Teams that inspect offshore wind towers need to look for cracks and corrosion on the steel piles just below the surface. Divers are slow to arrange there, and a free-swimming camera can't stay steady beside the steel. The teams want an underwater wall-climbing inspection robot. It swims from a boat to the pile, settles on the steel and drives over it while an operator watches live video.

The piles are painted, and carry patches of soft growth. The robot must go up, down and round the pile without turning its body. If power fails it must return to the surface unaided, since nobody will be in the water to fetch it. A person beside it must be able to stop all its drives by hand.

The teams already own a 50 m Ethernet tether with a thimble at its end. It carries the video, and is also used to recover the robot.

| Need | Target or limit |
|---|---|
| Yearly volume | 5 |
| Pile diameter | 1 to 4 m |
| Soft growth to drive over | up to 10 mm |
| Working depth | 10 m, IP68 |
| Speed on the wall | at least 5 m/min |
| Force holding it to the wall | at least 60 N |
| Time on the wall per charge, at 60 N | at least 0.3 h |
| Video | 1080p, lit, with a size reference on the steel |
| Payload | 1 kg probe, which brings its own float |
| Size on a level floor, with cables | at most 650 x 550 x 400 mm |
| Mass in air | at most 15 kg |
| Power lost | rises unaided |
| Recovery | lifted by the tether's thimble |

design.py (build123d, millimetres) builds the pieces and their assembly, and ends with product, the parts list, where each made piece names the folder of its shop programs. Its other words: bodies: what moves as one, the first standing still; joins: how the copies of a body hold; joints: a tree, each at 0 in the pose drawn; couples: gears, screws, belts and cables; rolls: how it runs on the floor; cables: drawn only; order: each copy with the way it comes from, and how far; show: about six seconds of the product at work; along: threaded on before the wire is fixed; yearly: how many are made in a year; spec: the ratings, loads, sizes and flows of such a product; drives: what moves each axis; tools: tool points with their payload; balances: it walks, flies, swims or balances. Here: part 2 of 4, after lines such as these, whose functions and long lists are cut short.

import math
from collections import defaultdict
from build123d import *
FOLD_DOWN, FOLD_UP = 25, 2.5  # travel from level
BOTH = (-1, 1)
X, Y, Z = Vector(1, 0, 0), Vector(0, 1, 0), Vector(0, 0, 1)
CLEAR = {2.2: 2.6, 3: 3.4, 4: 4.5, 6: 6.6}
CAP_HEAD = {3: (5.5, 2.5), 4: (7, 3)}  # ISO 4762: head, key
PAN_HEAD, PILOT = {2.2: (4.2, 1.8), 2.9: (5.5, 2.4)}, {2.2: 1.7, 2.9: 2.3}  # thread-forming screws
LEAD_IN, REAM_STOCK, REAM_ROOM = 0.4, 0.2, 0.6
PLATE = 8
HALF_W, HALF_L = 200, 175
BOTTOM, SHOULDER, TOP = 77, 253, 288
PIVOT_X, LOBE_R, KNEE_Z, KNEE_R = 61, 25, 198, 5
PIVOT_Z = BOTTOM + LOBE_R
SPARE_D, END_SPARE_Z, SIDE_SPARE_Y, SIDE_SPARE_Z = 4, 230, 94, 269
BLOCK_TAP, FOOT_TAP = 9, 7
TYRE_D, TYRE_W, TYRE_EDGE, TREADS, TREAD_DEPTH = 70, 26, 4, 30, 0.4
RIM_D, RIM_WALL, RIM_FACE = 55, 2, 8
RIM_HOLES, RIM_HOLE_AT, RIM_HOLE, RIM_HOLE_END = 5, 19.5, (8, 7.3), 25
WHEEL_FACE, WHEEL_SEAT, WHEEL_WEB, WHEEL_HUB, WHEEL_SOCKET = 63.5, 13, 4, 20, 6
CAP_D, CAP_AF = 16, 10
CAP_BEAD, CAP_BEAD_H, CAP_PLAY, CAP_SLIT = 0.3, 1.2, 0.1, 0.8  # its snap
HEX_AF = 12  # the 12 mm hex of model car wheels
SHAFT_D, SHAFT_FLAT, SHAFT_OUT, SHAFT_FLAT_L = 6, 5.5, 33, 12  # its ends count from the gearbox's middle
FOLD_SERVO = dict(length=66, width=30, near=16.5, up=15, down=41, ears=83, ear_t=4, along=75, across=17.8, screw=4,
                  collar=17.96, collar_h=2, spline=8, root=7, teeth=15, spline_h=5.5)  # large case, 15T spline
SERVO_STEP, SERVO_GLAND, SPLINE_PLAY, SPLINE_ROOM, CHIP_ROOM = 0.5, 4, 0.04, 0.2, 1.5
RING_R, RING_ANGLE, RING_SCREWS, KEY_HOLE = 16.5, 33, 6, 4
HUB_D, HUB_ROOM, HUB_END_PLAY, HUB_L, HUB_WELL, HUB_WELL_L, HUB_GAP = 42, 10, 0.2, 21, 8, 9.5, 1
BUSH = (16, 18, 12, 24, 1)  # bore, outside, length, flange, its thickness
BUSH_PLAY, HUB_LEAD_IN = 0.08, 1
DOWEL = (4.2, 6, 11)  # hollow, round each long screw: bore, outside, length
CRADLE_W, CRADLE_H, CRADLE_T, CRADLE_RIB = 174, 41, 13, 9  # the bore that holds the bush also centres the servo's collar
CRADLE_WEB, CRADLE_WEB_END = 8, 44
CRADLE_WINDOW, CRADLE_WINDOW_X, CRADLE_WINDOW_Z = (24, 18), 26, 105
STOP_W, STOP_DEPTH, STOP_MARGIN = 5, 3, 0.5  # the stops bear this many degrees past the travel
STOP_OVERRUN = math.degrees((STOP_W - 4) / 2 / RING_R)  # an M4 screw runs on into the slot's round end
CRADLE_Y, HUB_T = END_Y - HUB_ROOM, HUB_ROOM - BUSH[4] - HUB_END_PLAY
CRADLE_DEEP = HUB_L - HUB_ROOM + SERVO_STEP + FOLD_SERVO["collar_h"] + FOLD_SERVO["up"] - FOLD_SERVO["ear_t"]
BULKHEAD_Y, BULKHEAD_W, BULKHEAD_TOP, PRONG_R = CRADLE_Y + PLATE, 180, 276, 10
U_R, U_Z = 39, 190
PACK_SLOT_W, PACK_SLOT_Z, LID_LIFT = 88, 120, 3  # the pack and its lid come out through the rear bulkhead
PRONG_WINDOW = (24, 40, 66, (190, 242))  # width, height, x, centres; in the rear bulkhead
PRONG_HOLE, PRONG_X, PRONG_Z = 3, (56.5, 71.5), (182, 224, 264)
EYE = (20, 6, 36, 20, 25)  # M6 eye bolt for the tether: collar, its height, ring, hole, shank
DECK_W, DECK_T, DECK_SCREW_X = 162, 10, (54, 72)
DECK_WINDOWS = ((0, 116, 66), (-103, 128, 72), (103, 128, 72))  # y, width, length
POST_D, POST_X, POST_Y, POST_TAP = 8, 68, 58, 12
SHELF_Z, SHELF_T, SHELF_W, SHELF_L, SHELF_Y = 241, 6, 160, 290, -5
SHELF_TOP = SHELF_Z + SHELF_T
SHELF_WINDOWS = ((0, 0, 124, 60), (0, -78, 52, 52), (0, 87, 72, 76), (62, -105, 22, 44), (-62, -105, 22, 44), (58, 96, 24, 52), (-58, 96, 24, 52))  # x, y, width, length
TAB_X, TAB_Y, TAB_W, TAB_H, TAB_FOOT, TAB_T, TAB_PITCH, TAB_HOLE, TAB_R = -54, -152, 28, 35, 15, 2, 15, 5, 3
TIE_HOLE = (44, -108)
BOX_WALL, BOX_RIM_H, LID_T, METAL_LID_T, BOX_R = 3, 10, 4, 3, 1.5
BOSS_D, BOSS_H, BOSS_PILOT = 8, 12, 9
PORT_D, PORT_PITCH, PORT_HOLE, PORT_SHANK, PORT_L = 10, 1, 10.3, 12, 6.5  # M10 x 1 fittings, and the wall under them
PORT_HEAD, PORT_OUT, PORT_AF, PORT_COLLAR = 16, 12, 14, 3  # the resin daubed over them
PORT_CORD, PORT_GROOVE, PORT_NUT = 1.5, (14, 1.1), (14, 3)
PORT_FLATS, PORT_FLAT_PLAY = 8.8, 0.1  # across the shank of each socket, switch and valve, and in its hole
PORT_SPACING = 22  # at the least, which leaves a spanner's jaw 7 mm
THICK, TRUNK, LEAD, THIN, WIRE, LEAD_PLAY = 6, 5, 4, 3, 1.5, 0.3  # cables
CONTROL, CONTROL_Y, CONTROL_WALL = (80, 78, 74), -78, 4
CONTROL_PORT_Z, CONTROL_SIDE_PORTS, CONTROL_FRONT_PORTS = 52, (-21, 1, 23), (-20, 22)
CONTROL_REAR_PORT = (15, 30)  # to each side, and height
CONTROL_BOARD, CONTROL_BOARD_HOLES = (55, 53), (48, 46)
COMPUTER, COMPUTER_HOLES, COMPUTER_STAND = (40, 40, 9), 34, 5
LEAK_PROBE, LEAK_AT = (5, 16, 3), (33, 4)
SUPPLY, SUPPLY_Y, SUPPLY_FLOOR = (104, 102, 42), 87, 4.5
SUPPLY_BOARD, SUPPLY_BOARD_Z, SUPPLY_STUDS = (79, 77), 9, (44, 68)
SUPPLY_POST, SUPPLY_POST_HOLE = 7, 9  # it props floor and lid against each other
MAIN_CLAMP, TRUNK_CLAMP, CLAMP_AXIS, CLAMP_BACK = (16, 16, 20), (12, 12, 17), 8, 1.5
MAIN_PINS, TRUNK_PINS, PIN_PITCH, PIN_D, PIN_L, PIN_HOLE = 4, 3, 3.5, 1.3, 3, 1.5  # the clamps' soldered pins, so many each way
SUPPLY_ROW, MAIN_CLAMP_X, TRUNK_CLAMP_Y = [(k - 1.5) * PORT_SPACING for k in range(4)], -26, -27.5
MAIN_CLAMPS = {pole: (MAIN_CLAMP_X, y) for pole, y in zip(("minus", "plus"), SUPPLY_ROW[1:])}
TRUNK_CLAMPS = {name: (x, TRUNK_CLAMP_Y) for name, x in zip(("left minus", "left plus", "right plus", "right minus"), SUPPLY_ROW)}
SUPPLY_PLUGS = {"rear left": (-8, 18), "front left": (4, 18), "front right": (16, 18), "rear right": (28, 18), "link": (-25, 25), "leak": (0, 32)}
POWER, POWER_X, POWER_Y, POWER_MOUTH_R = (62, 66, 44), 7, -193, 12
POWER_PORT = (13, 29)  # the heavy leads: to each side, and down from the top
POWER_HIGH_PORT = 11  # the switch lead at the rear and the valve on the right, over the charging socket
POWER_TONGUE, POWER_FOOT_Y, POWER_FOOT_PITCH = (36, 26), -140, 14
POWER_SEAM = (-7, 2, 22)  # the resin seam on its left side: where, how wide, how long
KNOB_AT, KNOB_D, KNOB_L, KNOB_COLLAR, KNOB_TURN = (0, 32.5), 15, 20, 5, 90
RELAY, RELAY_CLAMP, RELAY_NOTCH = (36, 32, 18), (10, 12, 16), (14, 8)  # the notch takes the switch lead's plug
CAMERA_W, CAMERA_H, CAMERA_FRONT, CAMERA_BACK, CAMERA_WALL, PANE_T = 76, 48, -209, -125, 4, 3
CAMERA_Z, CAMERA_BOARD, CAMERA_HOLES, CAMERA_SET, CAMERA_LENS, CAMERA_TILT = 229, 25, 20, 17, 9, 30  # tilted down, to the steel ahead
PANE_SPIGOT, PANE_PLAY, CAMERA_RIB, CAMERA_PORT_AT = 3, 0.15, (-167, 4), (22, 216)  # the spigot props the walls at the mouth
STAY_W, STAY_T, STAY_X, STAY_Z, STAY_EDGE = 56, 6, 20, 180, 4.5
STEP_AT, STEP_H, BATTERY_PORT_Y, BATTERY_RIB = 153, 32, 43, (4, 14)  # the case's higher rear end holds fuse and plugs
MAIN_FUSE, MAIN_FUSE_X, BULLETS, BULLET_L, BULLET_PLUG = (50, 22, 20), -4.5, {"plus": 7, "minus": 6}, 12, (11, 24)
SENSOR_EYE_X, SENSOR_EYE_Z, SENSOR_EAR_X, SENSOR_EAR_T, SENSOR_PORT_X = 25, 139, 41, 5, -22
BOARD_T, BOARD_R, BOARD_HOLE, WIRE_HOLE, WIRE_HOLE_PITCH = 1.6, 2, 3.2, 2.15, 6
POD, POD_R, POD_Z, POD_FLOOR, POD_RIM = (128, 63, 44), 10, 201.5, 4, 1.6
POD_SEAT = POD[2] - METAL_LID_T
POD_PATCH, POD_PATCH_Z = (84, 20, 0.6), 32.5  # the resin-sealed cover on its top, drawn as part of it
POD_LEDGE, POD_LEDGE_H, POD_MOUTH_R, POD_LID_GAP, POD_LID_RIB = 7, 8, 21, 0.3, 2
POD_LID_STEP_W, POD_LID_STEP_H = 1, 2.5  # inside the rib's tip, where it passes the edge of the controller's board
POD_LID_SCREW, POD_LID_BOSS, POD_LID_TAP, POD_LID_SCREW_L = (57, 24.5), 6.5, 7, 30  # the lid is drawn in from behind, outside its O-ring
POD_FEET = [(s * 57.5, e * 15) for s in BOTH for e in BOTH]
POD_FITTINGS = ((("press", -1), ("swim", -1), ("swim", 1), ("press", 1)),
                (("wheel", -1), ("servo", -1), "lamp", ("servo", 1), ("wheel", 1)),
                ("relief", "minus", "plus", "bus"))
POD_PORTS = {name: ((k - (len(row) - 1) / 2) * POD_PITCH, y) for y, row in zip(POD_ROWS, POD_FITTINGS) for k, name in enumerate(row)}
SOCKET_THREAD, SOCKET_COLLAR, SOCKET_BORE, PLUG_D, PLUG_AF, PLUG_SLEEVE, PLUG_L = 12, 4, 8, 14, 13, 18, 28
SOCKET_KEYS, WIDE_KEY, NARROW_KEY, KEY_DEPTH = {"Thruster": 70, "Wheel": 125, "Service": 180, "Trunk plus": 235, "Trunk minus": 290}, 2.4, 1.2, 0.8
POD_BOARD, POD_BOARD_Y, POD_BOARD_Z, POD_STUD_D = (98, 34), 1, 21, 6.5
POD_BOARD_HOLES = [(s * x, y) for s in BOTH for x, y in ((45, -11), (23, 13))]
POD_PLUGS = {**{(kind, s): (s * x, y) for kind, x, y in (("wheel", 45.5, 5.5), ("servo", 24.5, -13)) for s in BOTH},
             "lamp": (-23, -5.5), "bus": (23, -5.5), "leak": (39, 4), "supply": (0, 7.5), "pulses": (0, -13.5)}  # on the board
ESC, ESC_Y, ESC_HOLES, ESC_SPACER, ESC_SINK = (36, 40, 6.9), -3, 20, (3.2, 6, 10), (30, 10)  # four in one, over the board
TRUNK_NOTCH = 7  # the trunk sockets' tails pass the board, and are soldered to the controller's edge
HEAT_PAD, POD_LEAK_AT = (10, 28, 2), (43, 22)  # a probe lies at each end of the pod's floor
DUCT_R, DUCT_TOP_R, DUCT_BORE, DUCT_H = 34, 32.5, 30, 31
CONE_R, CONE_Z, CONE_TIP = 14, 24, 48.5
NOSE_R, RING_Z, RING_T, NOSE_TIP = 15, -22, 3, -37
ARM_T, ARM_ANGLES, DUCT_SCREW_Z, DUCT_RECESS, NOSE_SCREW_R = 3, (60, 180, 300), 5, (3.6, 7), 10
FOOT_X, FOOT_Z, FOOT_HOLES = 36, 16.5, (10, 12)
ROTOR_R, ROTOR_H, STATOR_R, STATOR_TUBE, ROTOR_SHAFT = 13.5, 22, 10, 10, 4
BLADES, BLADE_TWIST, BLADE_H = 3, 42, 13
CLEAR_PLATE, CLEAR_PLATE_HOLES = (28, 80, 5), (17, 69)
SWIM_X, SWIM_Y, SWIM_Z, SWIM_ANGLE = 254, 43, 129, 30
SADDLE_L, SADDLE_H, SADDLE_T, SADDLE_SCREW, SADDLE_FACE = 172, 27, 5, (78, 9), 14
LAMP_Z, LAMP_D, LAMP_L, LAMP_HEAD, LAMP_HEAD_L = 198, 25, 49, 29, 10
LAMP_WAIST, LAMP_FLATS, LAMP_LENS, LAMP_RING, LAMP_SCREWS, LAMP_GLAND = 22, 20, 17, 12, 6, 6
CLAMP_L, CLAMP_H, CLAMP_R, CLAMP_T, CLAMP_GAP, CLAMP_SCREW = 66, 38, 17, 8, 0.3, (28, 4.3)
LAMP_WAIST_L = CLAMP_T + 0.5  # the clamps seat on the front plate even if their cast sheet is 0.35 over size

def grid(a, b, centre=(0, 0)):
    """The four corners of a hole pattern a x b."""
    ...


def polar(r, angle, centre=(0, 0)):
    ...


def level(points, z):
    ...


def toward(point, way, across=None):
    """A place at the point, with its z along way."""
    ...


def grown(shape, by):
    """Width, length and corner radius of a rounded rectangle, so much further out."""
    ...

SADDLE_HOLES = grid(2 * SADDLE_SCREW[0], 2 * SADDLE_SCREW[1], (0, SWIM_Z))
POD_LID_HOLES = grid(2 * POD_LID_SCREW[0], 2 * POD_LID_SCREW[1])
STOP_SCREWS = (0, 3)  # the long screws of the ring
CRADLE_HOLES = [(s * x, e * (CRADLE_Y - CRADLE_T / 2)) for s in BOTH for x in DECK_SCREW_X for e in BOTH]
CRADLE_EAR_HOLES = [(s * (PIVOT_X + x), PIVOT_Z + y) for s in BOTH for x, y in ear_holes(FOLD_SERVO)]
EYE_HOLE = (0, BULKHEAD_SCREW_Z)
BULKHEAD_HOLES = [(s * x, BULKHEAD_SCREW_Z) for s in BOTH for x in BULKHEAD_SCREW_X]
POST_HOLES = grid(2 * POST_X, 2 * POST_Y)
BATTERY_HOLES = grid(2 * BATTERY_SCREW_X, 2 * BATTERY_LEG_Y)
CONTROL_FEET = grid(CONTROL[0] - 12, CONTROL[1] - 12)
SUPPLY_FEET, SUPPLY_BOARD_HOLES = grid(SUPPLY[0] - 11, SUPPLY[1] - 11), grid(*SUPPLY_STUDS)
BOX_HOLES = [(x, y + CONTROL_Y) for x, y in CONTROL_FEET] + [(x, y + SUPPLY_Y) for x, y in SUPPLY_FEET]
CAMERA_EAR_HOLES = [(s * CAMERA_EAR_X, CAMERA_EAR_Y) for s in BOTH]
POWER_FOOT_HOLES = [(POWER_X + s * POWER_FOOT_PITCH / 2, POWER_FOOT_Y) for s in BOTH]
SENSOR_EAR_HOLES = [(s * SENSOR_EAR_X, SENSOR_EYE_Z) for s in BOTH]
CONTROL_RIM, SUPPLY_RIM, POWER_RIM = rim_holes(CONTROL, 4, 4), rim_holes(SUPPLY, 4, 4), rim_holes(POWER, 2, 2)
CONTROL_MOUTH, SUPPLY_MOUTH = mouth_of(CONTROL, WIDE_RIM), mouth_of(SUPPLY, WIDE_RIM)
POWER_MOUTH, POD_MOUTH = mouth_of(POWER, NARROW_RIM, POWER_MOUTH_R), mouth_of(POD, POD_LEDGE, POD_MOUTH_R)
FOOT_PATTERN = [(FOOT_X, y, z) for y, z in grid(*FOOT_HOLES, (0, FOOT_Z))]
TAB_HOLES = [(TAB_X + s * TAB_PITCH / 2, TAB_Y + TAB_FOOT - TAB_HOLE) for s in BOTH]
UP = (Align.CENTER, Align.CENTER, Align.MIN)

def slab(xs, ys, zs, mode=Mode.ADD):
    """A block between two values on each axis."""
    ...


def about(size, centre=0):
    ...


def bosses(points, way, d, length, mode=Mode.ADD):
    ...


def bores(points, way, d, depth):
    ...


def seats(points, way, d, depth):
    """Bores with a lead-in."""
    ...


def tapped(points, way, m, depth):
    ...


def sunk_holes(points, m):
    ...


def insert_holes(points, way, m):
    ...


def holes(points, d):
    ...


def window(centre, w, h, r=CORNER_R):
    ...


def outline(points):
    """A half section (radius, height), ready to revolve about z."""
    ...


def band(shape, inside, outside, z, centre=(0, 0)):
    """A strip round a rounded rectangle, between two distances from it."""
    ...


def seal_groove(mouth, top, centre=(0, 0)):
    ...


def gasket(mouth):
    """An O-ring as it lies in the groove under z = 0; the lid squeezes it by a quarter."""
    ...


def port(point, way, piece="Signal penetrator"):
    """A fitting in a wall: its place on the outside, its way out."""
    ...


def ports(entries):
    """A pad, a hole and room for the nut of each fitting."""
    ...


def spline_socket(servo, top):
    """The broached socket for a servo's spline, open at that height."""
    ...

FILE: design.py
def make_wheel_rim():  # z = 0 is the outer face
    r = RIM_D / 2
    with BuildPart() as rim:
        revolve(outline([(0, -1.5), (CAP_D / 2 + 2, -1.5), (r - RIM_WALL, -1), (r - 1, 0), (r, 0), (r, -TYRE_W), (r - RIM_WALL + 0.5, -TYRE_W), (r - RIM_WALL + 0.5, -RIM_FACE),
                         (WHEEL_HUB / 2, -RIM_FACE), (WHEEL_HUB / 2, -WHEEL_SEAT - WHEEL_SOCKET), (0, -WHEEL_SEAT - WHEEL_SOCKET)]), Axis.Z)
        with BuildSketch():
            with PolarLocations(RIM_HOLE_AT, RIM_HOLES, start_angle=90):
                Ellipse(*RIM_HOLE)
            Circle(RIM_HOLE_END, mode=Mode.INTERSECT)
        extrude(amount=-RIM_FACE, mode=Mode.SUBTRACT)
        with BuildSketch():  # the flute in each spoke
            with PolarLocations(RIM_HOLE_AT + 1, RIM_HOLES, start_angle=-90):
                Polygon((-6, 0), (5, -2.2), (5, 2.2), align=None)
        extrude(amount=-2.5, mode=Mode.SUBTRACT)
        bores([(0, 0, 0)], -Z, CAP_D, WHEEL_SEAT - WHEEL_WEB)
        bores([(0, 0, WHEEL_WEB - WHEEL_SEAT)], Z, CAP_D + 2 * (CAP_BEAD + CAP_PLAY), CAP_BEAD_H + CAP_PLAY)
        bores([(0, 0, 0)], -Z, CLEAR[4], WHEEL_SEAT)
        with BuildSketch(Plane.XY.offset(-WHEEL_SEAT)):
            RegularPolygon(HEX_AF / 2 + 0.05, 6, major_radius=False, rotation=30)
        extrude(amount=-WHEEL_SOCKET, mode=Mode.SUBTRACT)
    return rim.part


def make_tyre():
    r = TYRE_D / 2
    with BuildPart() as tyre:
        with BuildSketch(Plane.XZ) as section:
            with Locations((RIM_D / 2, -TYRE_W)):
                Rectangle(r - RIM_D / 2, TYRE_W, align=Align.MIN)
            fillet(section.vertices().group_by(Axis.X)[-1], TYRE_EDGE)
            with Locations(*[(r, -TYRE_W / 2 + s * 3) for s in BOTH]):
                Rectangle(2 * TREAD_DEPTH, 1, mode=Mode.SUBTRACT)
        revolve(axis=Axis.Z)
        with PolarLocations(r, TREADS):
            with Locations(*[Location((0, 0, -TYRE_W / 2 + s * 8), (s * 25, 0, 0)) for s in BOTH]):
                Box(2 * TREAD_DEPTH, 1, 8, mode=Mode.SUBTRACT)
    return tyre.part


def make_hub_cap():
    floor, r, bead = WHEEL_WEB - WHEEL_SEAT, CAP_D / 2 - CAP_PLAY, CAP_D / 2 + CAP_BEAD
    with BuildPart() as cap:
        revolve(outline([(0, floor), (r, floor), (bead, floor + 0.7 * CAP_BEAD_H), (bead, floor + CAP_BEAD_H), (r, floor + CAP_BEAD_H + CAP_PLAY), (r, floor + 2.5), (0, floor + 2.5)]), Axis.Z)
        with BuildSketch(Plane.XY.offset(floor)) as crown:
            RegularPolygon(CAP_AF / 2 + 0.5, 6, major_radius=False)
            fillet(crown.vertices(), 3)
        extrude(amount=-floor - 0.5)
        chamfer(cap.faces().sort_by(Axis.Z)[-1].edges(), 1)
        bores([(0, 0, floor)], Z, CAP_HEAD[4][0] + 1.6, 6.5)
        with Locations((0, 0, floor)):
            with PolarLocations(0, 3, angular_range=180):
                Box(2 * CAP_D, CAP_SLIT, 6.5, align=UP, mode=Mode.SUBTRACT)
    return cap.part


# ---------------------------------------------------------------- thrusters
DUCT_SCREWS = [(Vector(*polar(DUCT_R - 1.2, a), DUCT_SCREW_Z), Vector(*polar(1, a))) for a in ARM_ANGLES]
NOSE_SCREWS = [(0, s * NOSE_SCREW_R, RING_Z - 5) for s in BOTH]


def make_thruster_duct():
    with BuildPart() as duct:
        with BuildSketch(Plane.XZ):
            with BuildLine():
                ThreePointArc((DUCT_BORE, 7), (DUCT_BORE + 0.8, 2.5), (DUCT_R - 1.2, 0))
                Polyline((DUCT_R - 1.2, 0), (DUCT_R - 0.4, 0), (DUCT_R, 0.8))
                ThreePointArc((DUCT_R, 0.8), (DUCT_R - 0.5, DUCT_H / 2), (DUCT_TOP_R, DUCT_H - 0.6))
                Polyline((DUCT_TOP_R, DUCT_H - 0.6), (DUCT_TOP_R - 0.6, DUCT_H), (DUCT_TOP_R - 1.4, DUCT_H), (DUCT_BORE, DUCT_H - 8), (DUCT_BORE, 7))
            make_face()
            with BuildLine():  # tail cone
                ThreePointArc((CONE_R, CONE_Z), (0.76 * CONE_R, CONE_Z + 14), (1.5, CONE_TIP))
                Polyline((1.5, CONE_TIP), (0, CONE_TIP), (0, CONE_Z), (CONE_R, CONE_Z))
            make_face()
            Polygon((STATOR_TUBE / 2, RING_Z + RING_T), (NOSE_R - 0.5, RING_Z + RING_T), (ROTOR_R, -1), (STATOR_TUBE / 2, -1), align=None)
        revolve(axis=Axis.Z)
        for angle in ARM_ANGLES:
            with BuildSketch(Plane.XZ.rotated((0, 0, angle))):
                Polygon((ROTOR_R - 2, RING_Z + RING_T), (NOSE_R, RING_Z + RING_T), (DUCT_R - 2, 0), (DUCT_R - 2, 6), (DUCT_BORE - 3, 6), (NOSE_R, -1.5), (ROTOR_R - 2, -1.5), align=None)
                Polygon((CONE_R - 3, CONE_Z + 0.5), (DUCT_TOP_R - 1, CONE_Z + 0.5), (DUCT_TOP_R - 1, DUCT_H - 2), (CONE_R - 3, DUCT_H - 1), align=None)
            extrude(amount=ARM_T / 2, both=True)
        with BuildSketch(Plane.YZ.offset(FOOT_X)):
            with Locations((0, FOOT_Z)):
                RectangleRounded(FOOT_HOLES[0] + 8, FOOT_HOLES[1] + 9, 3)
        extrude(amount=DUCT_BORE + 0.3 - FOOT_X)
        bores(FOOT_PATTERN, -X, 3, 5.6)
        for point, way in DUCT_SCREWS:
            bores([point], way, 4.6, 3)
            with Locations(toward(point + Z * DUCT_RECESS[1] / 2, way, Z.cross(way))):
                Box(*DUCT_RECESS, 3, align=UP, mode=Mode.SUBTRACT)
    return duct.part


def make_thruster_base():  # the stator's red foot, with the tube for its two bearings
    with BuildPart() as base:
        bosses([(0, 0, RING_Z)], Z, 2 * NOSE_R, RING_T)
        bosses([(0, 0, RING_Z)], Z, STATOR_TUBE, ROTOR_H - 4 - RING_Z)
        bores([(0, 0, RING_Z)], Z, ROTOR_SHAFT + 0.1, ROTOR_H - RING_Z)
        bores([(0, 0, RING_Z)], Z, STATOR_TUBE - 2, RING_T + 2)
    return base.part


def make_thruster_stator():
    with BuildPart() as stator:
        with BuildSketch(Plane.XY.offset(3)):
            Circle(STATOR_R)
            with PolarLocations(STATOR_R, 9):
                Rectangle(6, 1.5, mode=Mode.SUBTRACT)
            holes([(0, 0)], STATOR_TUBE)
        extrude(amount=ROTOR_H - 9)
    return stator.part


def make_thruster_nose():
    with BuildPart() as nose:
        with BuildSketch(Plane.XZ):
            with BuildLine():
                Spline((NOSE_R, RING_Z), (0.68 * NOSE_R, RING_Z - 10), (0, NOSE_TIP), tangents=((-0.1, -1), (-1, 0)))
                Polyline((0, NOSE_TIP), (0, RING_Z), (NOSE_R, RING_Z))
            make_face()
        revolve(axis=Axis.Z)
        bores(NOSE_SCREWS, -Z, 4.6, NOSE_R)
    return nose.part


def make_thruster_screws():  # the heads of the unit's own screws
    with BuildPart() as heads:
        for point, way in DUCT_SCREWS + [(Vector(p), -Z) for p in NOSE_SCREWS]:
            bosses([point], way, 3.6, 1.4)
            bores([point + way * 0.6], way, 1.5, 1)
    return heads.part


def propeller(hand):
    root, tip, half = ROTOR_R - 1, DUCT_BORE - 1, 6
    with BuildSketch(Plane.XY.offset(7.5)) as section:
        with BuildLine():
            ThreePointArc(polar(tip, -half / 2), (tip, 0), polar(tip, half / 2))
            Polyline(polar(tip, half / 2), polar(root, 2 * half), polar(root, -2 * half), polar(tip, -half / 2))
        make_face()
    blade = Solid.extrude_linear_with_rotation(section.face(), (0, 0, 0), (0, 0, BLADE_H), hand * BLADE_TWIST)
    with BuildPart() as rotor:
        shaft, collar = ROTOR_SHAFT / 2, STATOR_TUBE / 2 - 1.5
        revolve(outline([(0, RING_Z + 1), (collar, RING_Z + 1), (collar, RING_Z + RING_T + 1.9), (shaft, RING_Z + RING_T + 1.9), (shaft, ROTOR_H - 3.9), (collar, ROTOR_H - 3.9), (collar, ROTOR_H - 3),
                         (STATOR_R + 0.5, ROTOR_H - 3), (STATOR_R + 0.5, 0.5), (ROTOR_R, 0.5), (ROTOR_R, ROTOR_H), (0, ROTOR_H)]), Axis.Z)
        with PolarLocations(0, BLADES):
            add(blade)
    return rotor.part


def make_right_hand_propeller():
    return propeller(1)


def make_left_hand_propeller():
    return propeller(-1)


def make_thruster_plate():  # z = 0 lies on the side plate
    with BuildPart() as plate:
        with BuildSketch():
            RectangleRounded(*CLEAR_PLATE[:2], 2)
            holes(grid(*CLEAR_PLATE_HOLES) + grid(*FOOT_HOLES), CLEAR[3])
        extrude(amount=CLEAR_PLATE[2])
    return plate.part


def swim_place(e):
    """A swimming thruster on the right module: nose toward mid-side and outward."""
    sin, cos = math.sin(math.radians(SWIM_ANGLE)), math.cos(math.radians(SWIM_ANGLE))
    return toward((SWIM_X, e * SWIM_Y, SWIM_Z), (-sin, e * cos, 0), (-cos, -e * sin, 0))


def moved(place, point):
    return (place * Pos(*point)).position


def turned(place, way):
    return moved(place, way) - place.position


def make_thruster_saddle():  # x = 0 lies on the side plate
    places = {e: Pos(-HALF_W, 0, -SWIM_Z) * swim_place(e) for e in BOTH}
    peak = moved(places[1], (FOOT_X, 0, FOOT_Z - SADDLE_FACE))
    toe = peak.Y + (peak.X - SADDLE_T) / math.tan(math.radians(SWIM_ANGLE))
    half = [(0, SADDLE_L / 2), (SADDLE_T, SADDLE_L / 2), (SADDLE_T, toe), (peak.X, peak.Y)]
    with BuildPart() as saddle:
        with BuildSketch():
            Polygon(*[(x, -y) for x, y in half], *half[::-1], align=None)
            window((peak.X / 2, 0), peak.X - 8, 34, 3)
        extrude(amount=SADDLE_H / 2, both=True)
        bores([(0, y, z - SWIM_Z) for y, z in SADDLE_HOLES], X, CLEAR[3], SADDLE_T)
        for place in places.values():
            bores([moved(place, p) for p in FOOT_PATTERN], turned(place, X), CLEAR[3], SADDLE_T)
            bores([moved(place, Vector(p) + X * SADDLE_T) for p in FOOT_PATTERN], turned(place, X), CAP_HEAD[3][0] + 0.7, 22)
    return saddle.part


# ---------------------------------------------------------------- side pod
POD_SOCKETS = {name: kind for kind, names in (("Thruster", POD_FITTINGS[0]), ("Wheel", [("wheel", e) for e in BOTH]), ("Service", ["lamp", "bus", *[("servo", e) for e in BOTH]]),
                                              ("Trunk plus", ["plus"]), ("Trunk minus", ["minus"])) for name in names}
POD_ENTRIES = {name: port((x, y, 0), -Z, f"{POD_SOCKETS[name]} socket" if name in POD_SOCKETS else "Relief valve") for name, (x, y) in POD_PORTS.items()}
TRUNK_TAILS = [(POD_PORTS[pole][0], POD_PORTS[pole][1] - POD_BOARD_Y) for pole in ("minus", "plus")]
POD_STUDS = [(x, y + POD_BOARD_Y) for x, y in POD_BOARD_HOLES]
POD_LID, POD_LID_HEAD = grown((*POD[:2], POD_R), -POD_RIM - POD_LID_GAP), POD_SEAT - POD_LEDGE_H + POD_LID_TAP - 1.5 - POD_LID_SCREW_L


def make_side_pod():  # z = 0 lies on the side plate
    shell = (*POD[:2], POD_R)
    with BuildPart() as pod:
        with BuildSketch():
            RectangleRounded(*shell)
        extrude(amount=POD[2])
        for shape, foot, top in ((grown(shell, -BOX_WALL), POD_FLOOR, POD_SEAT - POD_LEDGE_H), (POD_MOUTH, POD_FLOOR, POD_SEAT), (grown(shell, -POD_RIM), POD_SEAT, POD[2])):
            with BuildSketch(Plane.XY.offset(foot)):
                RectangleRounded(*shape)
            extrude(amount=top - foot, mode=Mode.SUBTRACT)
        with BuildSketch(Plane.XZ.offset(-POD[1] / 2)):
            with Locations((0, POD_PATCH_Z)):
                RectangleRounded(*POD_PATCH[:2], 3)
        extrude(amount=-POD_PATCH[2])
        bosses(level(POD_LID_HOLES, 0), Z, POD_LID_BOSS + 4, POD_SEAT - POD_LEDGE_H)
        bosses(level(POD_FEET, 0), Z, BOSS_D + 1, BOSS_H)
        bosses(level(POD_STUDS, 0), Z, POD_STUD_D, POD_BOARD_Z)
        ports(POD_ENTRIES.values())
        seal_groove(POD_MOUTH, POD_SEAT)
        bores(level(POD_LID_HOLES, 0), Z, CLEAR[3], POD_SEAT)
        bores(level(POD_LID_HOLES, 0), Z, CAP_HEAD[3][0] + 0.7, POD_LID_HEAD)
        bores(level(POD_LID_HOLES, POD_SEAT), -Z, POD_LID_BOSS + 2 * POD_LID_GAP, POD_LEDGE_H + POD_LID_GAP)
        bores(level(POD_FEET, 0), Z, PILOT[2.9], BOSS_PILOT + 0.5)
        bores(level(POD_STUDS, POD_BOARD_Z), -Z, PILOT[2.9], BOSS_PILOT)
    return pod.part


def make_pod_lid():  # its rib props the walls and keeps the lid flat on the O-ring; the water cools the controller through it
    with BuildPart() as lid:
        with BuildSketch():
            RectangleRounded(*POD_LID)
        extrude(amount=METAL_LID_T)
        extrude(band(POD_MOUTH, -POD_LID_GAP - POD_LID_RIB, -POD_LID_GAP, 0), amount=-POD_LEDGE_H)
        with BuildSketch(Plane.XY.offset(-POD_LEDGE_H)):
            RectangleRounded(*grown(POD_MOUTH, POD_LID_STEP_W - POD_LID_GAP - POD_LID_RIB))
        extrude(amount=POD_LID_STEP_H, mode=Mode.SUBTRACT)
        bosses(level(POD_LID_HOLES, 0), -Z, POD_LID_BOSS, POD_LEDGE_H)
        tapped(level(POD_LID_HOLES, -POD_LEDGE_H), Z, 3, POD_LID_TAP)
    return lid.part


def make_pod_gasket():
    return gasket(POD_MOUTH)


def unit_box(size, r=1):
    """The outside of a potted electronic unit."""
    with BuildPart() as unit:
        with BuildSketch():
            RectangleRounded(*size[:2], r)
        extrude(amount=size[2])
    return unit.part


def make_thruster_controller():
    with BuildPart() as unit:
        add(board(ESC[:2], grid(ESC_HOLES, ESC_HOLES)))
        bores([(x, y - ESC_Y, 0) for x, y in TRUNK_TAILS], Z, TRUNK + LEAD_PLAY, BOARD_T)  # its two supply pads
        bores([(x, y - POD_BOARD_Y - ESC_Y, 0) for x, y in (POD_PORTS["swim", e] for e in BOTH)], Z, THIN + LEAD_PLAY, BOARD_T)
        for w, d in (ESC_SINK, ESC_SINK[::-1]):  # its heat sink is a cross, which leaves room for a socket at each nut
            slab(about(w), about(d), (BOARD_T, ESC[2]))
    return unit.part


def make_controller_spacer():
    bore, outside, height = ESC_SPACER
    with BuildPart() as spacer:
        Cylinder(outside / 2, height, align=UP)
        bores([(0, 0, 0)], Z, bore, height)
    return spacer.part


def make_heat_pad():  # drawn free; the lid squeezes it by a quarter
    return unit_box(HEAT_PAD)


def board(size, pattern):
    with BuildPart() as laminate:
        with BuildSketch():
            RectangleRounded(*size, BOARD_R)
            holes(pattern, BOARD_HOLE)
        extrude(amount=BOARD_T)
    return laminate.part


ESC_STUDS = grid(ESC_HOLES, ESC_HOLES, (0, ESC_Y))


def make_module_board():
    with BuildPart() as laminate:
        add(board(POD_BOARD, POD_BOARD_HOLES + ESC_STUDS))
        bores(level(TRUNK_TAILS, 0), Z, TRUNK_NOTCH, BOARD_T)
        bores([Vector(POD_PLUGS["supply"]) + X * s * WIRE_HOLE_PITCH / 2 for s in BOTH], Z, WIRE_HOLE, BOARD_T)
    return laminate.part


def make_controller_board():
    return board(CONTROL_BOARD, grid(*CONTROL_BOARD_HOLES))


def pin_field(across, along, centre=(0, 0)):
    return [(centre[0] + (i - (across - 1) / 2) * PIN_PITCH, centre[1] + (j - (along - 1) / 2) * PIN_PITCH) for i in range(across) for j in range(along)]


def make_supply_board():
    pins = [p for clamps, count in ((MAIN_CLAMPS, MAIN_PINS), (TRUNK_CLAMPS, TRUNK_PINS)) for at in clamps.values() for p in pin_field(count, count, at)]
    with BuildPart() as laminate:
        add(board(SUPPLY_BOARD, SUPPLY_BOARD_HOLES))
        bores([(0, 0, 0)], Z, SUPPLY_POST_HOLE, BOARD_T)
        bores(level(pins, 0), Z, PIN_HOLE, BOARD_T)
    return laminate.part


def screw_clamp(size, lead, pins=0):
    """The lead enters from -y; the screw over it is drawn as part of the clamp."""
    with BuildPart() as clamp:
        add(unit_box(size))
        seats([(0, -size[1] / 2, CLAMP_AXIS)], Y, lead + LEAD_PLAY, size[1] - CLAMP_BACK)
        bosses([(0, 0, size[2])], Z, lead + 1, 1)
        extrude(key_socket(3, size[2] + 1), amount=-3, mode=Mode.SUBTRACT)
        if pins:
            bosses(level(pin_field(pins, pins), 0), -Z, PIN_D, PIN_L)
    return clamp.part


def make_main_clamp():
    return screw_clamp(MAIN_CLAMP, THICK, MAIN_PINS)


def make_trunk_clamp():
    return screw_clamp(TRUNK_CLAMP, TRUNK, TRUNK_PINS)


# ---------------------------------------------------------------- lamps
LAMP_RING_AT = level([polar(LAMP_RING, k * 360 / LAMP_SCREWS) for k in range(LAMP_SCREWS)], LAMP_L)


def make_lamp_body():  # z = 0 is the front plate's face
    r, head, neck = LAMP_D / 2, LAMP_HEAD / 2, LAMP_L - LAMP_HEAD_L
    with BuildPart() as lamp:
        revolve(outline([(0, -PLATE - LAMP_GLAND), (4, -PLATE - LAMP_GLAND), (4, -PLATE), (r - LEAD_IN, -PLATE), (r, LEAD_IN - PLATE), (r, 0), (LAMP_WAIST / 2, 0), (LAMP_WAIST / 2, LAMP_WAIST_L), (r, LAMP_WAIST_L),
                         (r, neck - 2), (head, neck), (head, LAMP_L - 0.6), (head - 0.6, LAMP_L), (LAMP_LENS / 2, LAMP_L), (LAMP_LENS / 2, LAMP_L - 4), (LAMP_LENS / 2 - 0.5, LAMP_L - 4), (LAMP_LENS / 2 - 0.5, LAMP_L - 7), (0, LAMP_L - 7)]), Axis.Z)
        for s in BOTH:  # spanner flats in the waist
            slab(about(LAMP_D), (s * LAMP_FLATS / 2, s * r), (0, LAMP_WAIST_L), Mode.SUBTRACT)
    return lamp.part


def make_lamp_lens():
    with BuildPart() as lens:
        bosses([(0, 0, LAMP_L - 4)], Z, LAMP_LENS, 3)
    return lens.part


def make_lamp_reflector():
    with BuildPart() as reflector:
        revolve(outline([(4, LAMP_L - 7), (LAMP_LENS / 2 - 0.5, LAMP_L - 7), (LAMP_LENS / 2 - 0.5, LAMP_L - 4), (LAMP_LENS / 2 - 1, LAMP_L - 4), (4, LAMP_L - 6.5)]), Axis.Z)
    return reflector.part


def make_lamp_emitter():
    with BuildPart() as emitter:
        bosses([(0, 0, LAMP_L - 7)], Z, 7, 2.5)
        fillet(emitter.edges().sort_by(Axis.Z)[-1], 2)
    return emitter.part


def make_lamp_screws():  # the heads of the unit's own screws
    with BuildPart() as heads:
        bosses(LAMP_RING_AT, Z, 3, 1.2)
        bores([Vector(p) + Z * 0.5 for p in LAMP_RING_AT], Z, 1.3, 1)
    return heads.part


def make_lamp_clamp():
    with BuildPart() as clamp:
        with BuildSketch():
            RectangleRounded(CLAMP_L, CLAMP_H, CLAMP_R)
            split(bisect_by=Plane.XZ.offset(-CLAMP_GAP / 2), keep=Keep.BOTTOM)
            holes([(0, 0)], LAMP_WAIST + 0.2)
            with Locations((0, LAMP_FLATS / 2 + 0.1)):  # the lamp's flat
                Rectangle(LAMP_WAIST, 2, align=(Align.CENTER, Align.MIN))
            holes([(s * CLAMP_SCREW[0], CLAMP_SCREW[1]) for s in BOTH], CLEAR[3])
        extrude(amount=CLAMP_T)
    return clamp.part


# ---------------------------------------------------------------- folds
HUB_HOLES = [polar(RING_R, k * 360 / RING_SCREWS) for k in range(RING_SCREWS)]
HUB_DOWELS, DOWEL_DEPTH = [HUB_HOLES[k] for k in STOP_SCREWS], DOWEL[2] - PLATE
HUB_JOURNAL = BUSH[0] - BUSH_PLAY

def make_fold_hub():  # z = 0 lies on the lobe
    s, r, j = FOLD_SERVO, HUB_D / 2, HUB_JOURNAL / 2
    with BuildPart() as hub:
        revolve(outline([(0, 0), (r - HUB_LEAD_IN, 0), (r, HUB_LEAD_IN), (r, HUB_T), (j, HUB_T), (j, HUB_L - 2 * LEAD_IN), (j - 2 * LEAD_IN, HUB_L), (0, HUB_L)]), Axis.Z)
        bores([(0, 0, 0)], Z, CLEAR[4], HUB_L)
        bores([(0, 0, 0)], Z, HUB_WELL, HUB_WELL_L)
        bores([(0, 0, HUB_L)], -Z, s["root"], s["spline_h"] + CHIP_ROOM)
        extrude(spline_socket(s, HUB_L), amount=-s["spline_h"] - SPLINE_ROOM, mode=Mode.SUBTRACT)
        bores(level(HUB_HOLES, 0), Z, 4, HUB_T)
        bores(level(HUB_DOWELS, 0), Z, DOWEL[1], DOWEL_DEPTH)
    return hub.part


def make_fold_dowel():  # z = 0 lies under the screw's head
    bore, outside, length = DOWEL
    with BuildPart() as dowel:
        bosses([(0, 0, 0)], -Z, outside, length)
        chamfer(dowel.edges().sort_by(Axis.Z)[0], LEAD_IN)
        bores([(0, 0, 0)], -Z, bore, length)
    return dowel.part


STOP_ANGLES = [RING_ANGLE + k * 360 / RING_SCREWS for k in STOP_SCREWS]
STOP_ARC = (STOP_OVERRUN - FOLD_DOWN - STOP_MARGIN, FOLD_UP + STOP_MARGIN - STOP_OVERRUN)
CRADLE_RIBS = [(-CRADLE_W / 2, CRADLE_RIB - CRADLE_W / 2), about(2 * CRADLE_RIB + 4), (CRADLE_W / 2 - CRADLE_RIB, CRADLE_W / 2)]
CRADLE_FEET = [(s * x, BOTTOM, -CRADLE_T / 2) for s in BOTH for x in DECK_SCREW_X]


def make_fold_cradle():  # z = 0 lies on the bulkhead, the servos at -z
    pivots = [(s * PIVOT_X, PIVOT_Z) for s in BOTH]
    with BuildPart() as cradle:
        slab(about(CRADLE_W), (BOTTOM, BOTTOM + CRADLE_H), (-CRADLE_T, 0))
        slab(about(2 * CRADLE_WEB_END), (BOTTOM, BOTTOM + CRADLE_H), (-CRADLE_T, -CRADLE_WEB), Mode.SUBTRACT)
        for xs in CRADLE_RIBS:
            slab(xs, (BOTTOM, BOTTOM + CRADLE_H), (-CRADLE_DEEP, 0))
        with BuildSketch():
            with Locations(*[(s * CRADLE_WINDOW_X, CRADLE_WINDOW_Z) for s in BOTH]):
                RectangleRounded(*CRADLE_WINDOW, 4)
        extrude(amount=-CRADLE_T, mode=Mode.SUBTRACT)
        with BuildSketch():  # the slots of the hard stops
            for angle in STOP_ANGLES:
                SlotArc(Edge.make_circle(RING_R, Plane(origin=pivots[1]), angle + STOP_ARC[0], angle + STOP_ARC[1]), STOP_W)
            mirror(about=Plane.YZ)
        extrude(amount=-STOP_DEPTH, mode=Mode.SUBTRACT)
        seats(level(pivots, 0), -Z, BUSH[1], CRADLE_T)
        bores(level(BULKHEAD_HOLES, 0), -Z, 4, CRADLE_WEB)
        bores(level([EYE_HOLE], 0), -Z, 6, CRADLE_DEEP)
        tapped(level(CRADLE_EAR_HOLES, -CRADLE_DEEP), Z, 4, BLOCK_TAP)
        tapped(CRADLE_FEET, Y, 4, FOOT_TAP)
    return cradle.part


# ---------------------------------------------------------------- centre frame
def bulkhead(front):
    with BuildPart() as plate:
        with BuildSketch() as face:
            with Locations((0, BOTTOM)):
                Rectangle(BULKHEAD_W, BULKHEAD_TOP - BOTTOM, align=(Align.CENTER, Align.MIN))
            if front:
                with Locations((0, BULKHEAD_TOP)):
                    SlotCenterToCenter(2 * (BULKHEAD_TOP - U_Z), 2 * U_R, rotation=90, mode=Mode.SUBTRACT)
            else:
                window((0, BULKHEAD_TOP), PACK_SLOT_W, 2 * (BULKHEAD_TOP - PACK_SLOT_Z), 4)
            fillet(face.vertices().group_by(Axis.Y)[-1], PRONG_R)
            holes([(s * PIVOT_X, PIVOT_Z) for s in BOTH], HUB_D + 2 * HUB_GAP)
            holes([EYE_HOLE], SPARE_D if front else CLEAR[6])
            holes(BULKHEAD_HOLES, CLEAR[4])
            if front:
                holes([(s * x, z) for s in BOTH for x in PRONG_X for z in PRONG_Z], PRONG_HOLE)
                holes(SENSOR_EAR_HOLES, CLEAR[3])
                holes([(SENSOR_PORT_X, SENSOR_EYE_Z)], PORT_HEAD + 4)
            else:
                for centre in [(s * PRONG_WINDOW[2], z) for s in BOTH for z in PRONG_WINDOW[3]]:
                    window(centre, *PRONG_WINDOW[:2])
        extrude(amount=PLATE)
    return plate.part


def make_bulkhead():
    return bulkhead(front=True)


def make_rear_bulkhead():
    return bulkhead(front=False)


def make_tether_eye():  # takes the tether's thimble and the recovery hook
    collar, height, ring, hole, shank = EYE
    with BuildPart() as eye:
        bosses([(0, 0, 0)], Z, collar, height)
        bosses([(0, 0, 0)], -Z, 6, shank)
        with Locations(toward((0, 0, ring / 2 + 0.5), X)):
            Torus((ring + hole) / 4, (ring - hole) / 4)
    return eye.part


def make_deck():
    with BuildPart() as deck:
        with BuildSketch():
            Rectangle(DECK_W, 2 * BULKHEAD_Y)
            for y, w, length in DECK_WINDOWS:
                window((0, y), w, length)
            holes(CRADLE_HOLES + POST_HOLES + BATTERY_HOLES, CLEAR[4])
        extrude(amount=DECK_T)
    return deck.part


def make_post():
    with BuildPart() as post:
        Cylinder(POST_D / 2, SHELF_Z - BOTTOM, align=UP)
        tapped([(0, 0, 0)], Z, 4, POST_TAP)
        tapped([(0, 0, SHELF_Z - BOTTOM)], -Z, 4, POST_TAP)
    return post.part


def make_shelf():
    with BuildPart() as shelf:
        with BuildSketch():
            with Locations((0, SHELF_Y)):
                RectangleRounded(SHELF_W, SHELF_L, 3)
            window((0, CAMERA_BACK + 2 - SHELF_L / 2), CAMERA_W + 1, SHELF_L, 4)
            for x, y, w, length in SHELF_WINDOWS:
                window((x, y), w, length)
            holes(POST_HOLES + CAMERA_EAR_HOLES, CLEAR[4])
            holes(BOX_HOLES + TAB_HOLES, CLEAR[3])
            holes([TIE_HOLE], SPARE_D)
        extrude(amount=SHELF_T)
    return shelf.part


def make_cable_bracket():  # the foot lies on z = 0, the upright's front at y = 0
    with BuildPart() as tab:
        with BuildSketch(Plane.YZ) as section:
            Polygon((0, 0), (TAB_FOOT, 0), (TAB_FOOT, TAB_T), (TAB_T, TAB_T), (TAB_T, TAB_H), (0, TAB_H), align=None)
            fillet(section.vertices().sort_by_distance((TAB_T, TAB_T))[0], TAB_T)
            fillet(section.vertices().sort_by_distance((0, 0))[0], 2 * TAB_T)
        extrude(amount=TAB_W / 2, both=True)
        fillet(tab.edges().filter_by(Axis.Y).group_by(Axis.Z)[-1], TAB_R)
        bores([(s * TAB_PITCH / 2, 0, TAB_H - TAB_HOLE) for s in BOTH], Y, SPARE_D, TAB_T)
        bores([(s * TAB_PITCH / 2, TAB_FOOT - TAB_HOLE, 0) for s in BOTH], Z, CLEAR[3], TAB_T)
    return tab.part


# ---------------------------------------------------------------- sealed boxes: they stand on z = 0 and open toward +z
def open_box(size, mouth, rim, wall=BOX_WALL, floor=BOX_WALL):
    """Walls, floor and the rim that takes the O-ring and the lid's inserts."""
    w, d, h = size
    with BuildPart() as box:
        with BuildSketch():
            RectangleRounded(w, d, BOX_R)
        extrude(amount=h)
        slab(about(w - 2 * wall), about(d - 2 * wall), (floor, h - BOX_RIM_H), Mode.SUBTRACT)
        with BuildSketch(Plane.XY.offset(h)):
            RectangleRounded(*mouth)
        extrude(amount=-BOX_RIM_H, mode=Mode.SUBTRACT)
        seal_groove(mouth, h)
        insert_holes(level(rim, h), -Z, 3)
    return box.part


def flat_lid(size, rim):
    with BuildPart() as lid:
        with BuildSketch():
            RectangleRounded(*size[:2], BOX_R)
        extrude(amount=LID_T)
        sunk_holes(level(rim, LID_T), 3)
    return lid.part


SUPPLY_PORT_Z = SUPPLY_BOARD_Z + BOARD_T + CLAMP_AXIS
CONTROL_PORTS = {
    **{name: port((-CONTROL[0] / 2, y, CONTROL_PORT_Z), -X) for name, y in zip(("sensors", "left", "link"), CONTROL_SIDE_PORTS)},
    "right": port((CONTROL[0] / 2, CONTROL_SIDE_PORTS[1], CONTROL_PORT_Z), X),
    "tether": port((CONTROL[0] / 2, CONTROL_SIDE_PORTS[2], CONTROL_PORT_Z), X, "Capped socket"),
    **{name: port((x, -CONTROL[1] / 2, CONTROL_PORT_Z - 3), -Y) for name, x in zip(("switch", "camera"), CONTROL_FRONT_PORTS)},
    "battery": port((-CONTROL_REAR_PORT[0], CONTROL[1] / 2, CONTROL_REAR_PORT[1]), Y),
    "relief": port((CONTROL_REAR_PORT[0], CONTROL[1] / 2, CONTROL_REAR_PORT[1]), Y, "Relief valve")}
SUPPLY_PORTS = {
    "link": port((-SUPPLY[0] / 2, SUPPLY_ROW[-1], SUPPLY_PORT_Z), -X),
    **{pole: port((-SUPPLY[0] / 2, y, SUPPLY_PORT_Z), -X, "Power penetrator") for pole, (_, y) in MAIN_CLAMPS.items()},
    **{name: port((x, -SUPPLY[1] / 2, SUPPLY_PORT_Z), -Y, "Trunk penetrator") for name, (x, _) in TRUNK_CLAMPS.items()},
    **{name: port((x, SUPPLY[1] / 2, SUPPLY_PORT_Z), Y) for name, x in zip(SUPPLY_PLUGS, SUPPLY_ROW)},
    "relief": port((SUPPLY[0] / 2, 0, SUPPLY_PORT_Z), X, "Relief valve")}
POWER_PORTS = {
    "switch": port((0, -POWER[1] / 2, POWER_HIGH_PORT), -Y),
    "relief": port((POWER[0] / 2, 0, POWER_HIGH_PORT), X, "Relief valve"),
    "charge": port((POWER[0] / 2, 0, POWER_HIGH_PORT + PORT_SPACING), X, "Charge socket"),
    "knob": port((-POWER[0] / 2, *KNOB_AT), -X, "Stop switch")}
MAIN_PORTS = {f"{pole} {end}": port((s * POWER_PORT[0], e * POWER[1] / 2, POWER_PORT[1]), e * Y, "Power penetrator")
              for pole, s in zip(("minus", "plus"), BOTH) for end, e in zip(("in", "out"), BOTH)}
BATTERY_PORTS = {**{pole: port((s * PORT_SPACING, BATTERY_PORT_Y, STEP_AT), -Z, f"{pole.title()} contact") for pole, s in zip(BULLETS, BOTH)},
                 "leak": port((0, BATTERY_PORT_Y, STEP_AT), -Z)}
RELIEF_PORT = port((0, BATTERY_PORT_Y - 3, LID_T), Z, "Relief valve")
CAMERA_PORT = port((CAMERA_PORT_AT[0], CAMERA_BACK, CAMERA_PORT_AT[1]), Y)
SENSOR_PORT = port((SENSOR_PORT_X, 0, SENSOR_EYE_Z), Y)


def make_control_box():
    w, d, h = CONTROL
    studs = grid(*CONTROL_BOARD_HOLES)
    with BuildPart() as box:
        add(open_box(CONTROL, CONTROL_MOUTH, CONTROL_RIM, CONTROL_WALL, CONTROL_WALL))
        ribs = {(math.copysign(w / 2 - 1, x), y) for x, y in CONTROL_RIM if abs(y) < d / 4} | {(x, math.copysign(d / 2 - 1, y)) for x, y in CONTROL_RIM if abs(x) < w / 4}
        bosses(level(sorted(ribs), h), -Z, 4, BOX_RIM_H)
        insert_holes(level(CONTROL_RIM, h), -Z, 3)
        bosses(level(CONTROL_FEET, 0), Z, BOSS_D + 1, BOSS_H - 1)
        bosses(level(studs, 0), Z, BOSS_D - 1, BOSS_H)
        bores(level(CONTROL_FEET, 0), Z, PILOT[2.9], BOSS_PILOT - 1)
        bores(level(studs, BOSS_H), -Z, PILOT[2.9], BOSS_PILOT)
        ports(CONTROL_PORTS.values())
    return box.part


def make_control_lid():
    studs = grid(COMPUTER_HOLES, COMPUTER_HOLES)
    with BuildPart() as lid:
        add(flat_lid(CONTROL, CONTROL_RIM))
        bosses(level(studs, 0), -Z, 5.5, COMPUTER_STAND)
        bores(level(studs, -COMPUTER_STAND), Z, PILOT[2.2], COMPUTER_STAND + 1)
    return lid.part


def make_control_gasket():
    return gasket(CONTROL_MOUTH)


def make_video_computer():
    with BuildPart() as computer:
        with BuildSketch():
            RectangleRounded(*COMPUTER[:2], BOARD_R)
            holes(grid(COMPUTER_HOLES, COMPUTER_HOLES), CLEAR[2.2])
        extrude(amount=BOARD_T)
        slab(about(26), about(14, 8), (BOARD_T, COMPUTER[2]))  # heat sink
        slab(about(22), about(8, -12), (BOARD_T, COMPUTER[2] - 3))  # sockets
    return computer.part


def make_leak_probe():
    return unit_box(LEAK_PROBE)


def make_supply_box():
    studs = SUPPLY_BOARD_HOLES
    with BuildPart() as box:
        add(open_box(SUPPLY, SUPPLY_MOUTH, SUPPLY_RIM, floor=SUPPLY_FLOOR))
        bosses(level(SUPPLY_FEET, 0), Z, BOSS_D + 1, BOSS_H - 1)
        bosses(level(studs, 0), Z, BOSS_D - 1, SUPPLY_BOARD_Z)
        bosses([(0, 0, 0)], Z, SUPPLY_POST, SUPPLY[2])
        bores(level(SUPPLY_FEET, 0), Z, PILOT[2.9], BOSS_PILOT - 1)
        bores(level(studs, SUPPLY_BOARD_Z), -Z, PILOT[2.9], BOSS_PILOT - 3)
        ports(SUPPLY_PORTS.values())
    return box.part


def make_supply_lid():
    return flat_lid(SUPPLY, SUPPLY_RIM)


def make_supply_gasket():
    return gasket(SUPPLY_MOUTH)


def make_power_box():  # it hangs mouth down, with y to the front; no lead passes its lid
    with BuildPart() as box:
        add(open_box(POWER, POWER_MOUTH, POWER_RIM))
        bosses([(POWER_SEAM[1] / 4 - POWER[0] / 2, POWER_SEAM[0], 0)], Z, *POWER_SEAM[1:])
        ports([*POWER_PORTS.values(), *MAIN_PORTS.values()])
        seal_groove(POWER_MOUTH, POWER[2])
    return box.part


def make_power_lid():  # its tongue holds the box on the camera housing
    with BuildPart() as lid:
        with BuildSketch() as plan:
            RectangleRounded(*POWER[:2], BOX_R)
            with Locations((0, -POWER[1] / 2)):
                RectangleRounded(POWER_TONGUE[0], 2 * POWER_TONGUE[1], 5)
            fillet([v for v in plan.vertices() if abs(abs(v.X) - POWER_TONGUE[0] / 2) + abs(v.Y + POWER[1] / 2) < 0.1], 3)
            holes([(x - POWER_X, POWER_Y - y) for x, y in POWER_FOOT_HOLES], CLEAR[3])
        extrude(amount=METAL_LID_T)
        sunk_holes(level(POWER_RIM, METAL_LID_T), 3)
    return lid.part


def make_power_gasket():
    return gasket(POWER_MOUTH)


def make_power_switch():  # a clamp stands in line with each heavy lead, with its screw toward the box's mouth
    with BuildPart() as switch:
        add(unit_box(RELAY))
        slab(about(RELAY_NOTCH[0]), (-RELAY[1] / 2, RELAY_NOTCH[1] - RELAY[1] / 2), (0, RELAY[2]), Mode.SUBTRACT)
        with PolarLocations(0, 2):
            with Locations(*[(s * POWER_PORT[0], (RELAY_CLAMP[1] - RELAY[1]) / 2, RELAY[2]) for s in BOTH]):
                add(screw_clamp(RELAY_CLAMP, THICK))
    return switch.part


def make_main_fuse():  # a MIDI fuse between two M5 studs 30 apart, under its cover
    return unit_box(MAIN_FUSE, 3)


# ---------------------------------------------------------------- fittings: z = 0 lies on the wall's outer face
def fitting(head_h, flats=True):
    """Head, threaded shank, and the groove for the O-ring between them."""
    r, (groove, depth) = PORT_D / 2, PORT_GROOVE
    with BuildPart() as body:
        revolve(outline([(0, -PORT_SHANK), (r - LEAD_IN, -PORT_SHANK), (r, LEAD_IN - PORT_SHANK), (r, depth), (groove / 2, depth), (groove / 2, 0),
                         (PORT_HEAD / 2, 0), (PORT_HEAD / 2, head_h), (0, head_h)]), Axis.Z)
        if flats:
            for s in BOTH:
                slab((s * PORT_FLATS / 2, s * PORT_D), about(PORT_D), (-PORT_SHANK, 0), Mode.SUBTRACT)
    return body.part


def make_entry_ring():
    with BuildPart() as ring:
        Torus((PORT_D + PORT_CORD) / 2, PORT_CORD / 2)
    return ring.part


def make_entry_nut():
    d, h = PORT_NUT
    with BuildPart() as nut:
        Cylinder(d / 2, h, align=UP)
        bores([(0, 0, 0)], Z, PORT_D, h)
        slab(about(d), about(1.5), (h - 1, h), Mode.SUBTRACT)
    return nut.part


def make_stop_switch():
    with BuildPart() as switch:
        add(fitting(KNOB_COLLAR))
        bores([(0, 0, KNOB_COLLAR)], -Z, SHAFT_D + 0.1, KNOB_COLLAR + PORT_L)
    return switch.part


def make_stop_knob():
    r, neck, grip = KNOB_D / 2, KNOB_COLLAR + 0.1, KNOB_COLLAR + 2
    with BuildPart() as knob:
        revolve(outline([(0, 0.1 - PORT_L), (SHAFT_D / 2, 0.1 - PORT_L), (SHAFT_D / 2, neck), (r - 1.5, neck), (r - 1.5, grip), (r, grip), (r, KNOB_L - 1), (r - 1, KNOB_L),
                         (r - 3, KNOB_L), (r - 3, KNOB_L - 1.5), (0, KNOB_L - 1.5)]), Axis.Z)
        with Locations((0, 0, grip + 2)):
            with PolarLocations(r + 0.3, 14):
                Cylinder(0.8, KNOB_L - grip - 4, align=UP, mode=Mode.SUBTRACT)
    return knob.part


def penetrator(lead=0):
    with BuildPart() as entry:
        add(fitting(PORT_OUT, flats=not lead))
        fillet(entry.edges().sort_by(Axis.Z)[-1], min(6, (PORT_HEAD - lead) / 2 - 0.5))
        for s in BOTH:  # spanner flats
            slab((s * PORT_AF / 2, s * PORT_HEAD), about(PORT_HEAD), (PORT_COLLAR, PORT_OUT), Mode.SUBTRACT)
        if lead:
            bores([(0, 0, -PORT_SHANK)], Z, lead + LEAD_PLAY, PORT_SHANK + PORT_OUT)
    return entry.part


def make_signal_penetrator():
    return penetrator(LEAD)


def make_trunk_penetrator():
    return penetrator(TRUNK)


def make_power_penetrator():
    return penetrator(THICK)


def make_capped_socket():
    return penetrator()


def make_charge_socket():
    return penetrator()


def make_relief_valve():
    with BuildPart() as valve:
        add(penetrator())
        bores([(0, 0, -PORT_SHANK)], Z, 3, PORT_SHANK + PORT_COLLAR)
    return valve.part


def battery_contact(pole):  # a penetrator whose lead ends in a bullet; the two differ in size, so the pack can't be reversed
    with BuildPart() as contact:
        add(penetrator(THICK))
        bosses([(0, 0, 0)], -Z, THICK + 1, PORT_SHANK)
        bosses([(0, 0, -PORT_SHANK)], -Z, BULLETS[pole], BULLET_L)
        chamfer(contact.edges().sort_by(Axis.Z)[0], 2 * LEAD_IN)
    return contact.part


def battery_plug(pole):
    with BuildPart() as plug:
        bosses([(0, 0, 0)], Z, *BULLET_PLUG)
        seats([(0, 0, 0)], Z, BULLETS[pole], BULLET_L)
    return plug.part


def make_plus_contact():
    return battery_contact("plus")


def make_minus_contact():
    return battery_contact("minus")


def make_plus_plug():
    return battery_plug("plus")


def make_minus_plug():
    return battery_plug("minus")


def key_ribs(kind, play):
    with BuildSketch(Plane.XY.offset(SOCKET_COLLAR)) as keys:
        for width, angle in ((WIDE_KEY, 0), (NARROW_KEY, SOCKET_KEYS[kind])):
            with Locations(polar(SOCKET_BORE / 2, angle)):
                Rectangle(2 * KEY_DEPTH + play, width + play, rotation=angle)
    return keys.sketch


def make_socket(kind):  # its tails are potted in the bore, behind the contacts
    with BuildPart() as socket:
        add(fitting(SOCKET_COLLAR))
        bosses([(0, 0, SOCKET_COLLAR)], Z, SOCKET_THREAD, PORT_OUT - SOCKET_COLLAR)
        seats([(0, 0, PORT_OUT)], -Z, SOCKET_BORE, PORT_OUT - SOCKET_COLLAR)
        extrude(key_ribs(kind, 0), amount=PORT_OUT - SOCKET_COLLAR - 1)
        bores([(0, 0, SOCKET_COLLAR)], -Z, (TRUNK if "Trunk" in kind else THIN) + LEAD_PLAY, SOCKET_COLLAR + PORT_SHANK)
    return socket.part


def make_plug(kind):  # its threaded sleeve, with a hexagon for a slotted socket wrench, is drawn as part of it
    r, nose, top, lead = PLUG_D / 2, SOCKET_BORE / 2 - 0.1, SOCKET_COLLAR + PLUG_SLEEVE, TRUNK if "Trunk" in kind else LEAD
    with BuildPart() as plug:
        revolve(outline([(0, SOCKET_COLLAR + 0.5), (nose, SOCKET_COLLAR + 0.5), (nose, PORT_OUT), (SOCKET_THREAD / 2, PORT_OUT), (SOCKET_THREAD / 2, SOCKET_COLLAR + 1), (r, SOCKET_COLLAR + 1),
                         (r, PORT_OUT + 1), (r - 2, PORT_OUT + 1), (r - 2, top), (lead / 2 + 1.5, SOCKET_COLLAR + PLUG_L), (0, SOCKET_COLLAR + PLUG_L)]), Axis.Z)
        extrude(key_socket(PLUG_AF, top), amount=PORT_OUT + 1 - top)
        extrude(key_ribs(kind, 0.2), amount=PORT_OUT - SOCKET_COLLAR - 0.5, mode=Mode.SUBTRACT)
        bores([(0, 0, SOCKET_COLLAR)], Z, lead + LEAD_PLAY, PLUG_L)
    return plug.part


CAMERA_LOW, CAMERA_RIB_Y = SHELF_TOP - CAMERA_H, CAMERA_FRONT + CAMERA_SET
CAMERA_WAY, CAMERA_ROOF = Vector(0, *polar(-1, CAMERA_TILT)), SHELF_TOP - CAMERA_WALL / 2 - CAMERA_Z
CAMERA_ON = toward((0, CAMERA_RIB_Y, CAMERA_Z), CAMERA_WAY, X)
CAMERA_STUDS = [moved(CAMERA_ON, p) for p in level(grid(CAMERA_HOLES, CAMERA_HOLES), 0)]
CAMERA_SEAT = [moved(CAMERA_ON, (0, y, -depth)) for y, depth in ((-CAMERA_BOARD / 2 - 1, 0), (-CAMERA_BOARD / 2 - 1, 7),
                                                                 ((CAMERA_ROOF + 7 * CAMERA_WAY.Z) / -CAMERA_WAY.Y, 7), (CAMERA_ROOF / -CAMERA_WAY.Y, 0))]
STAY_HOLES = [(s * STAY_X, CAMERA_BACK, STAY_Z) for s in BOTH]
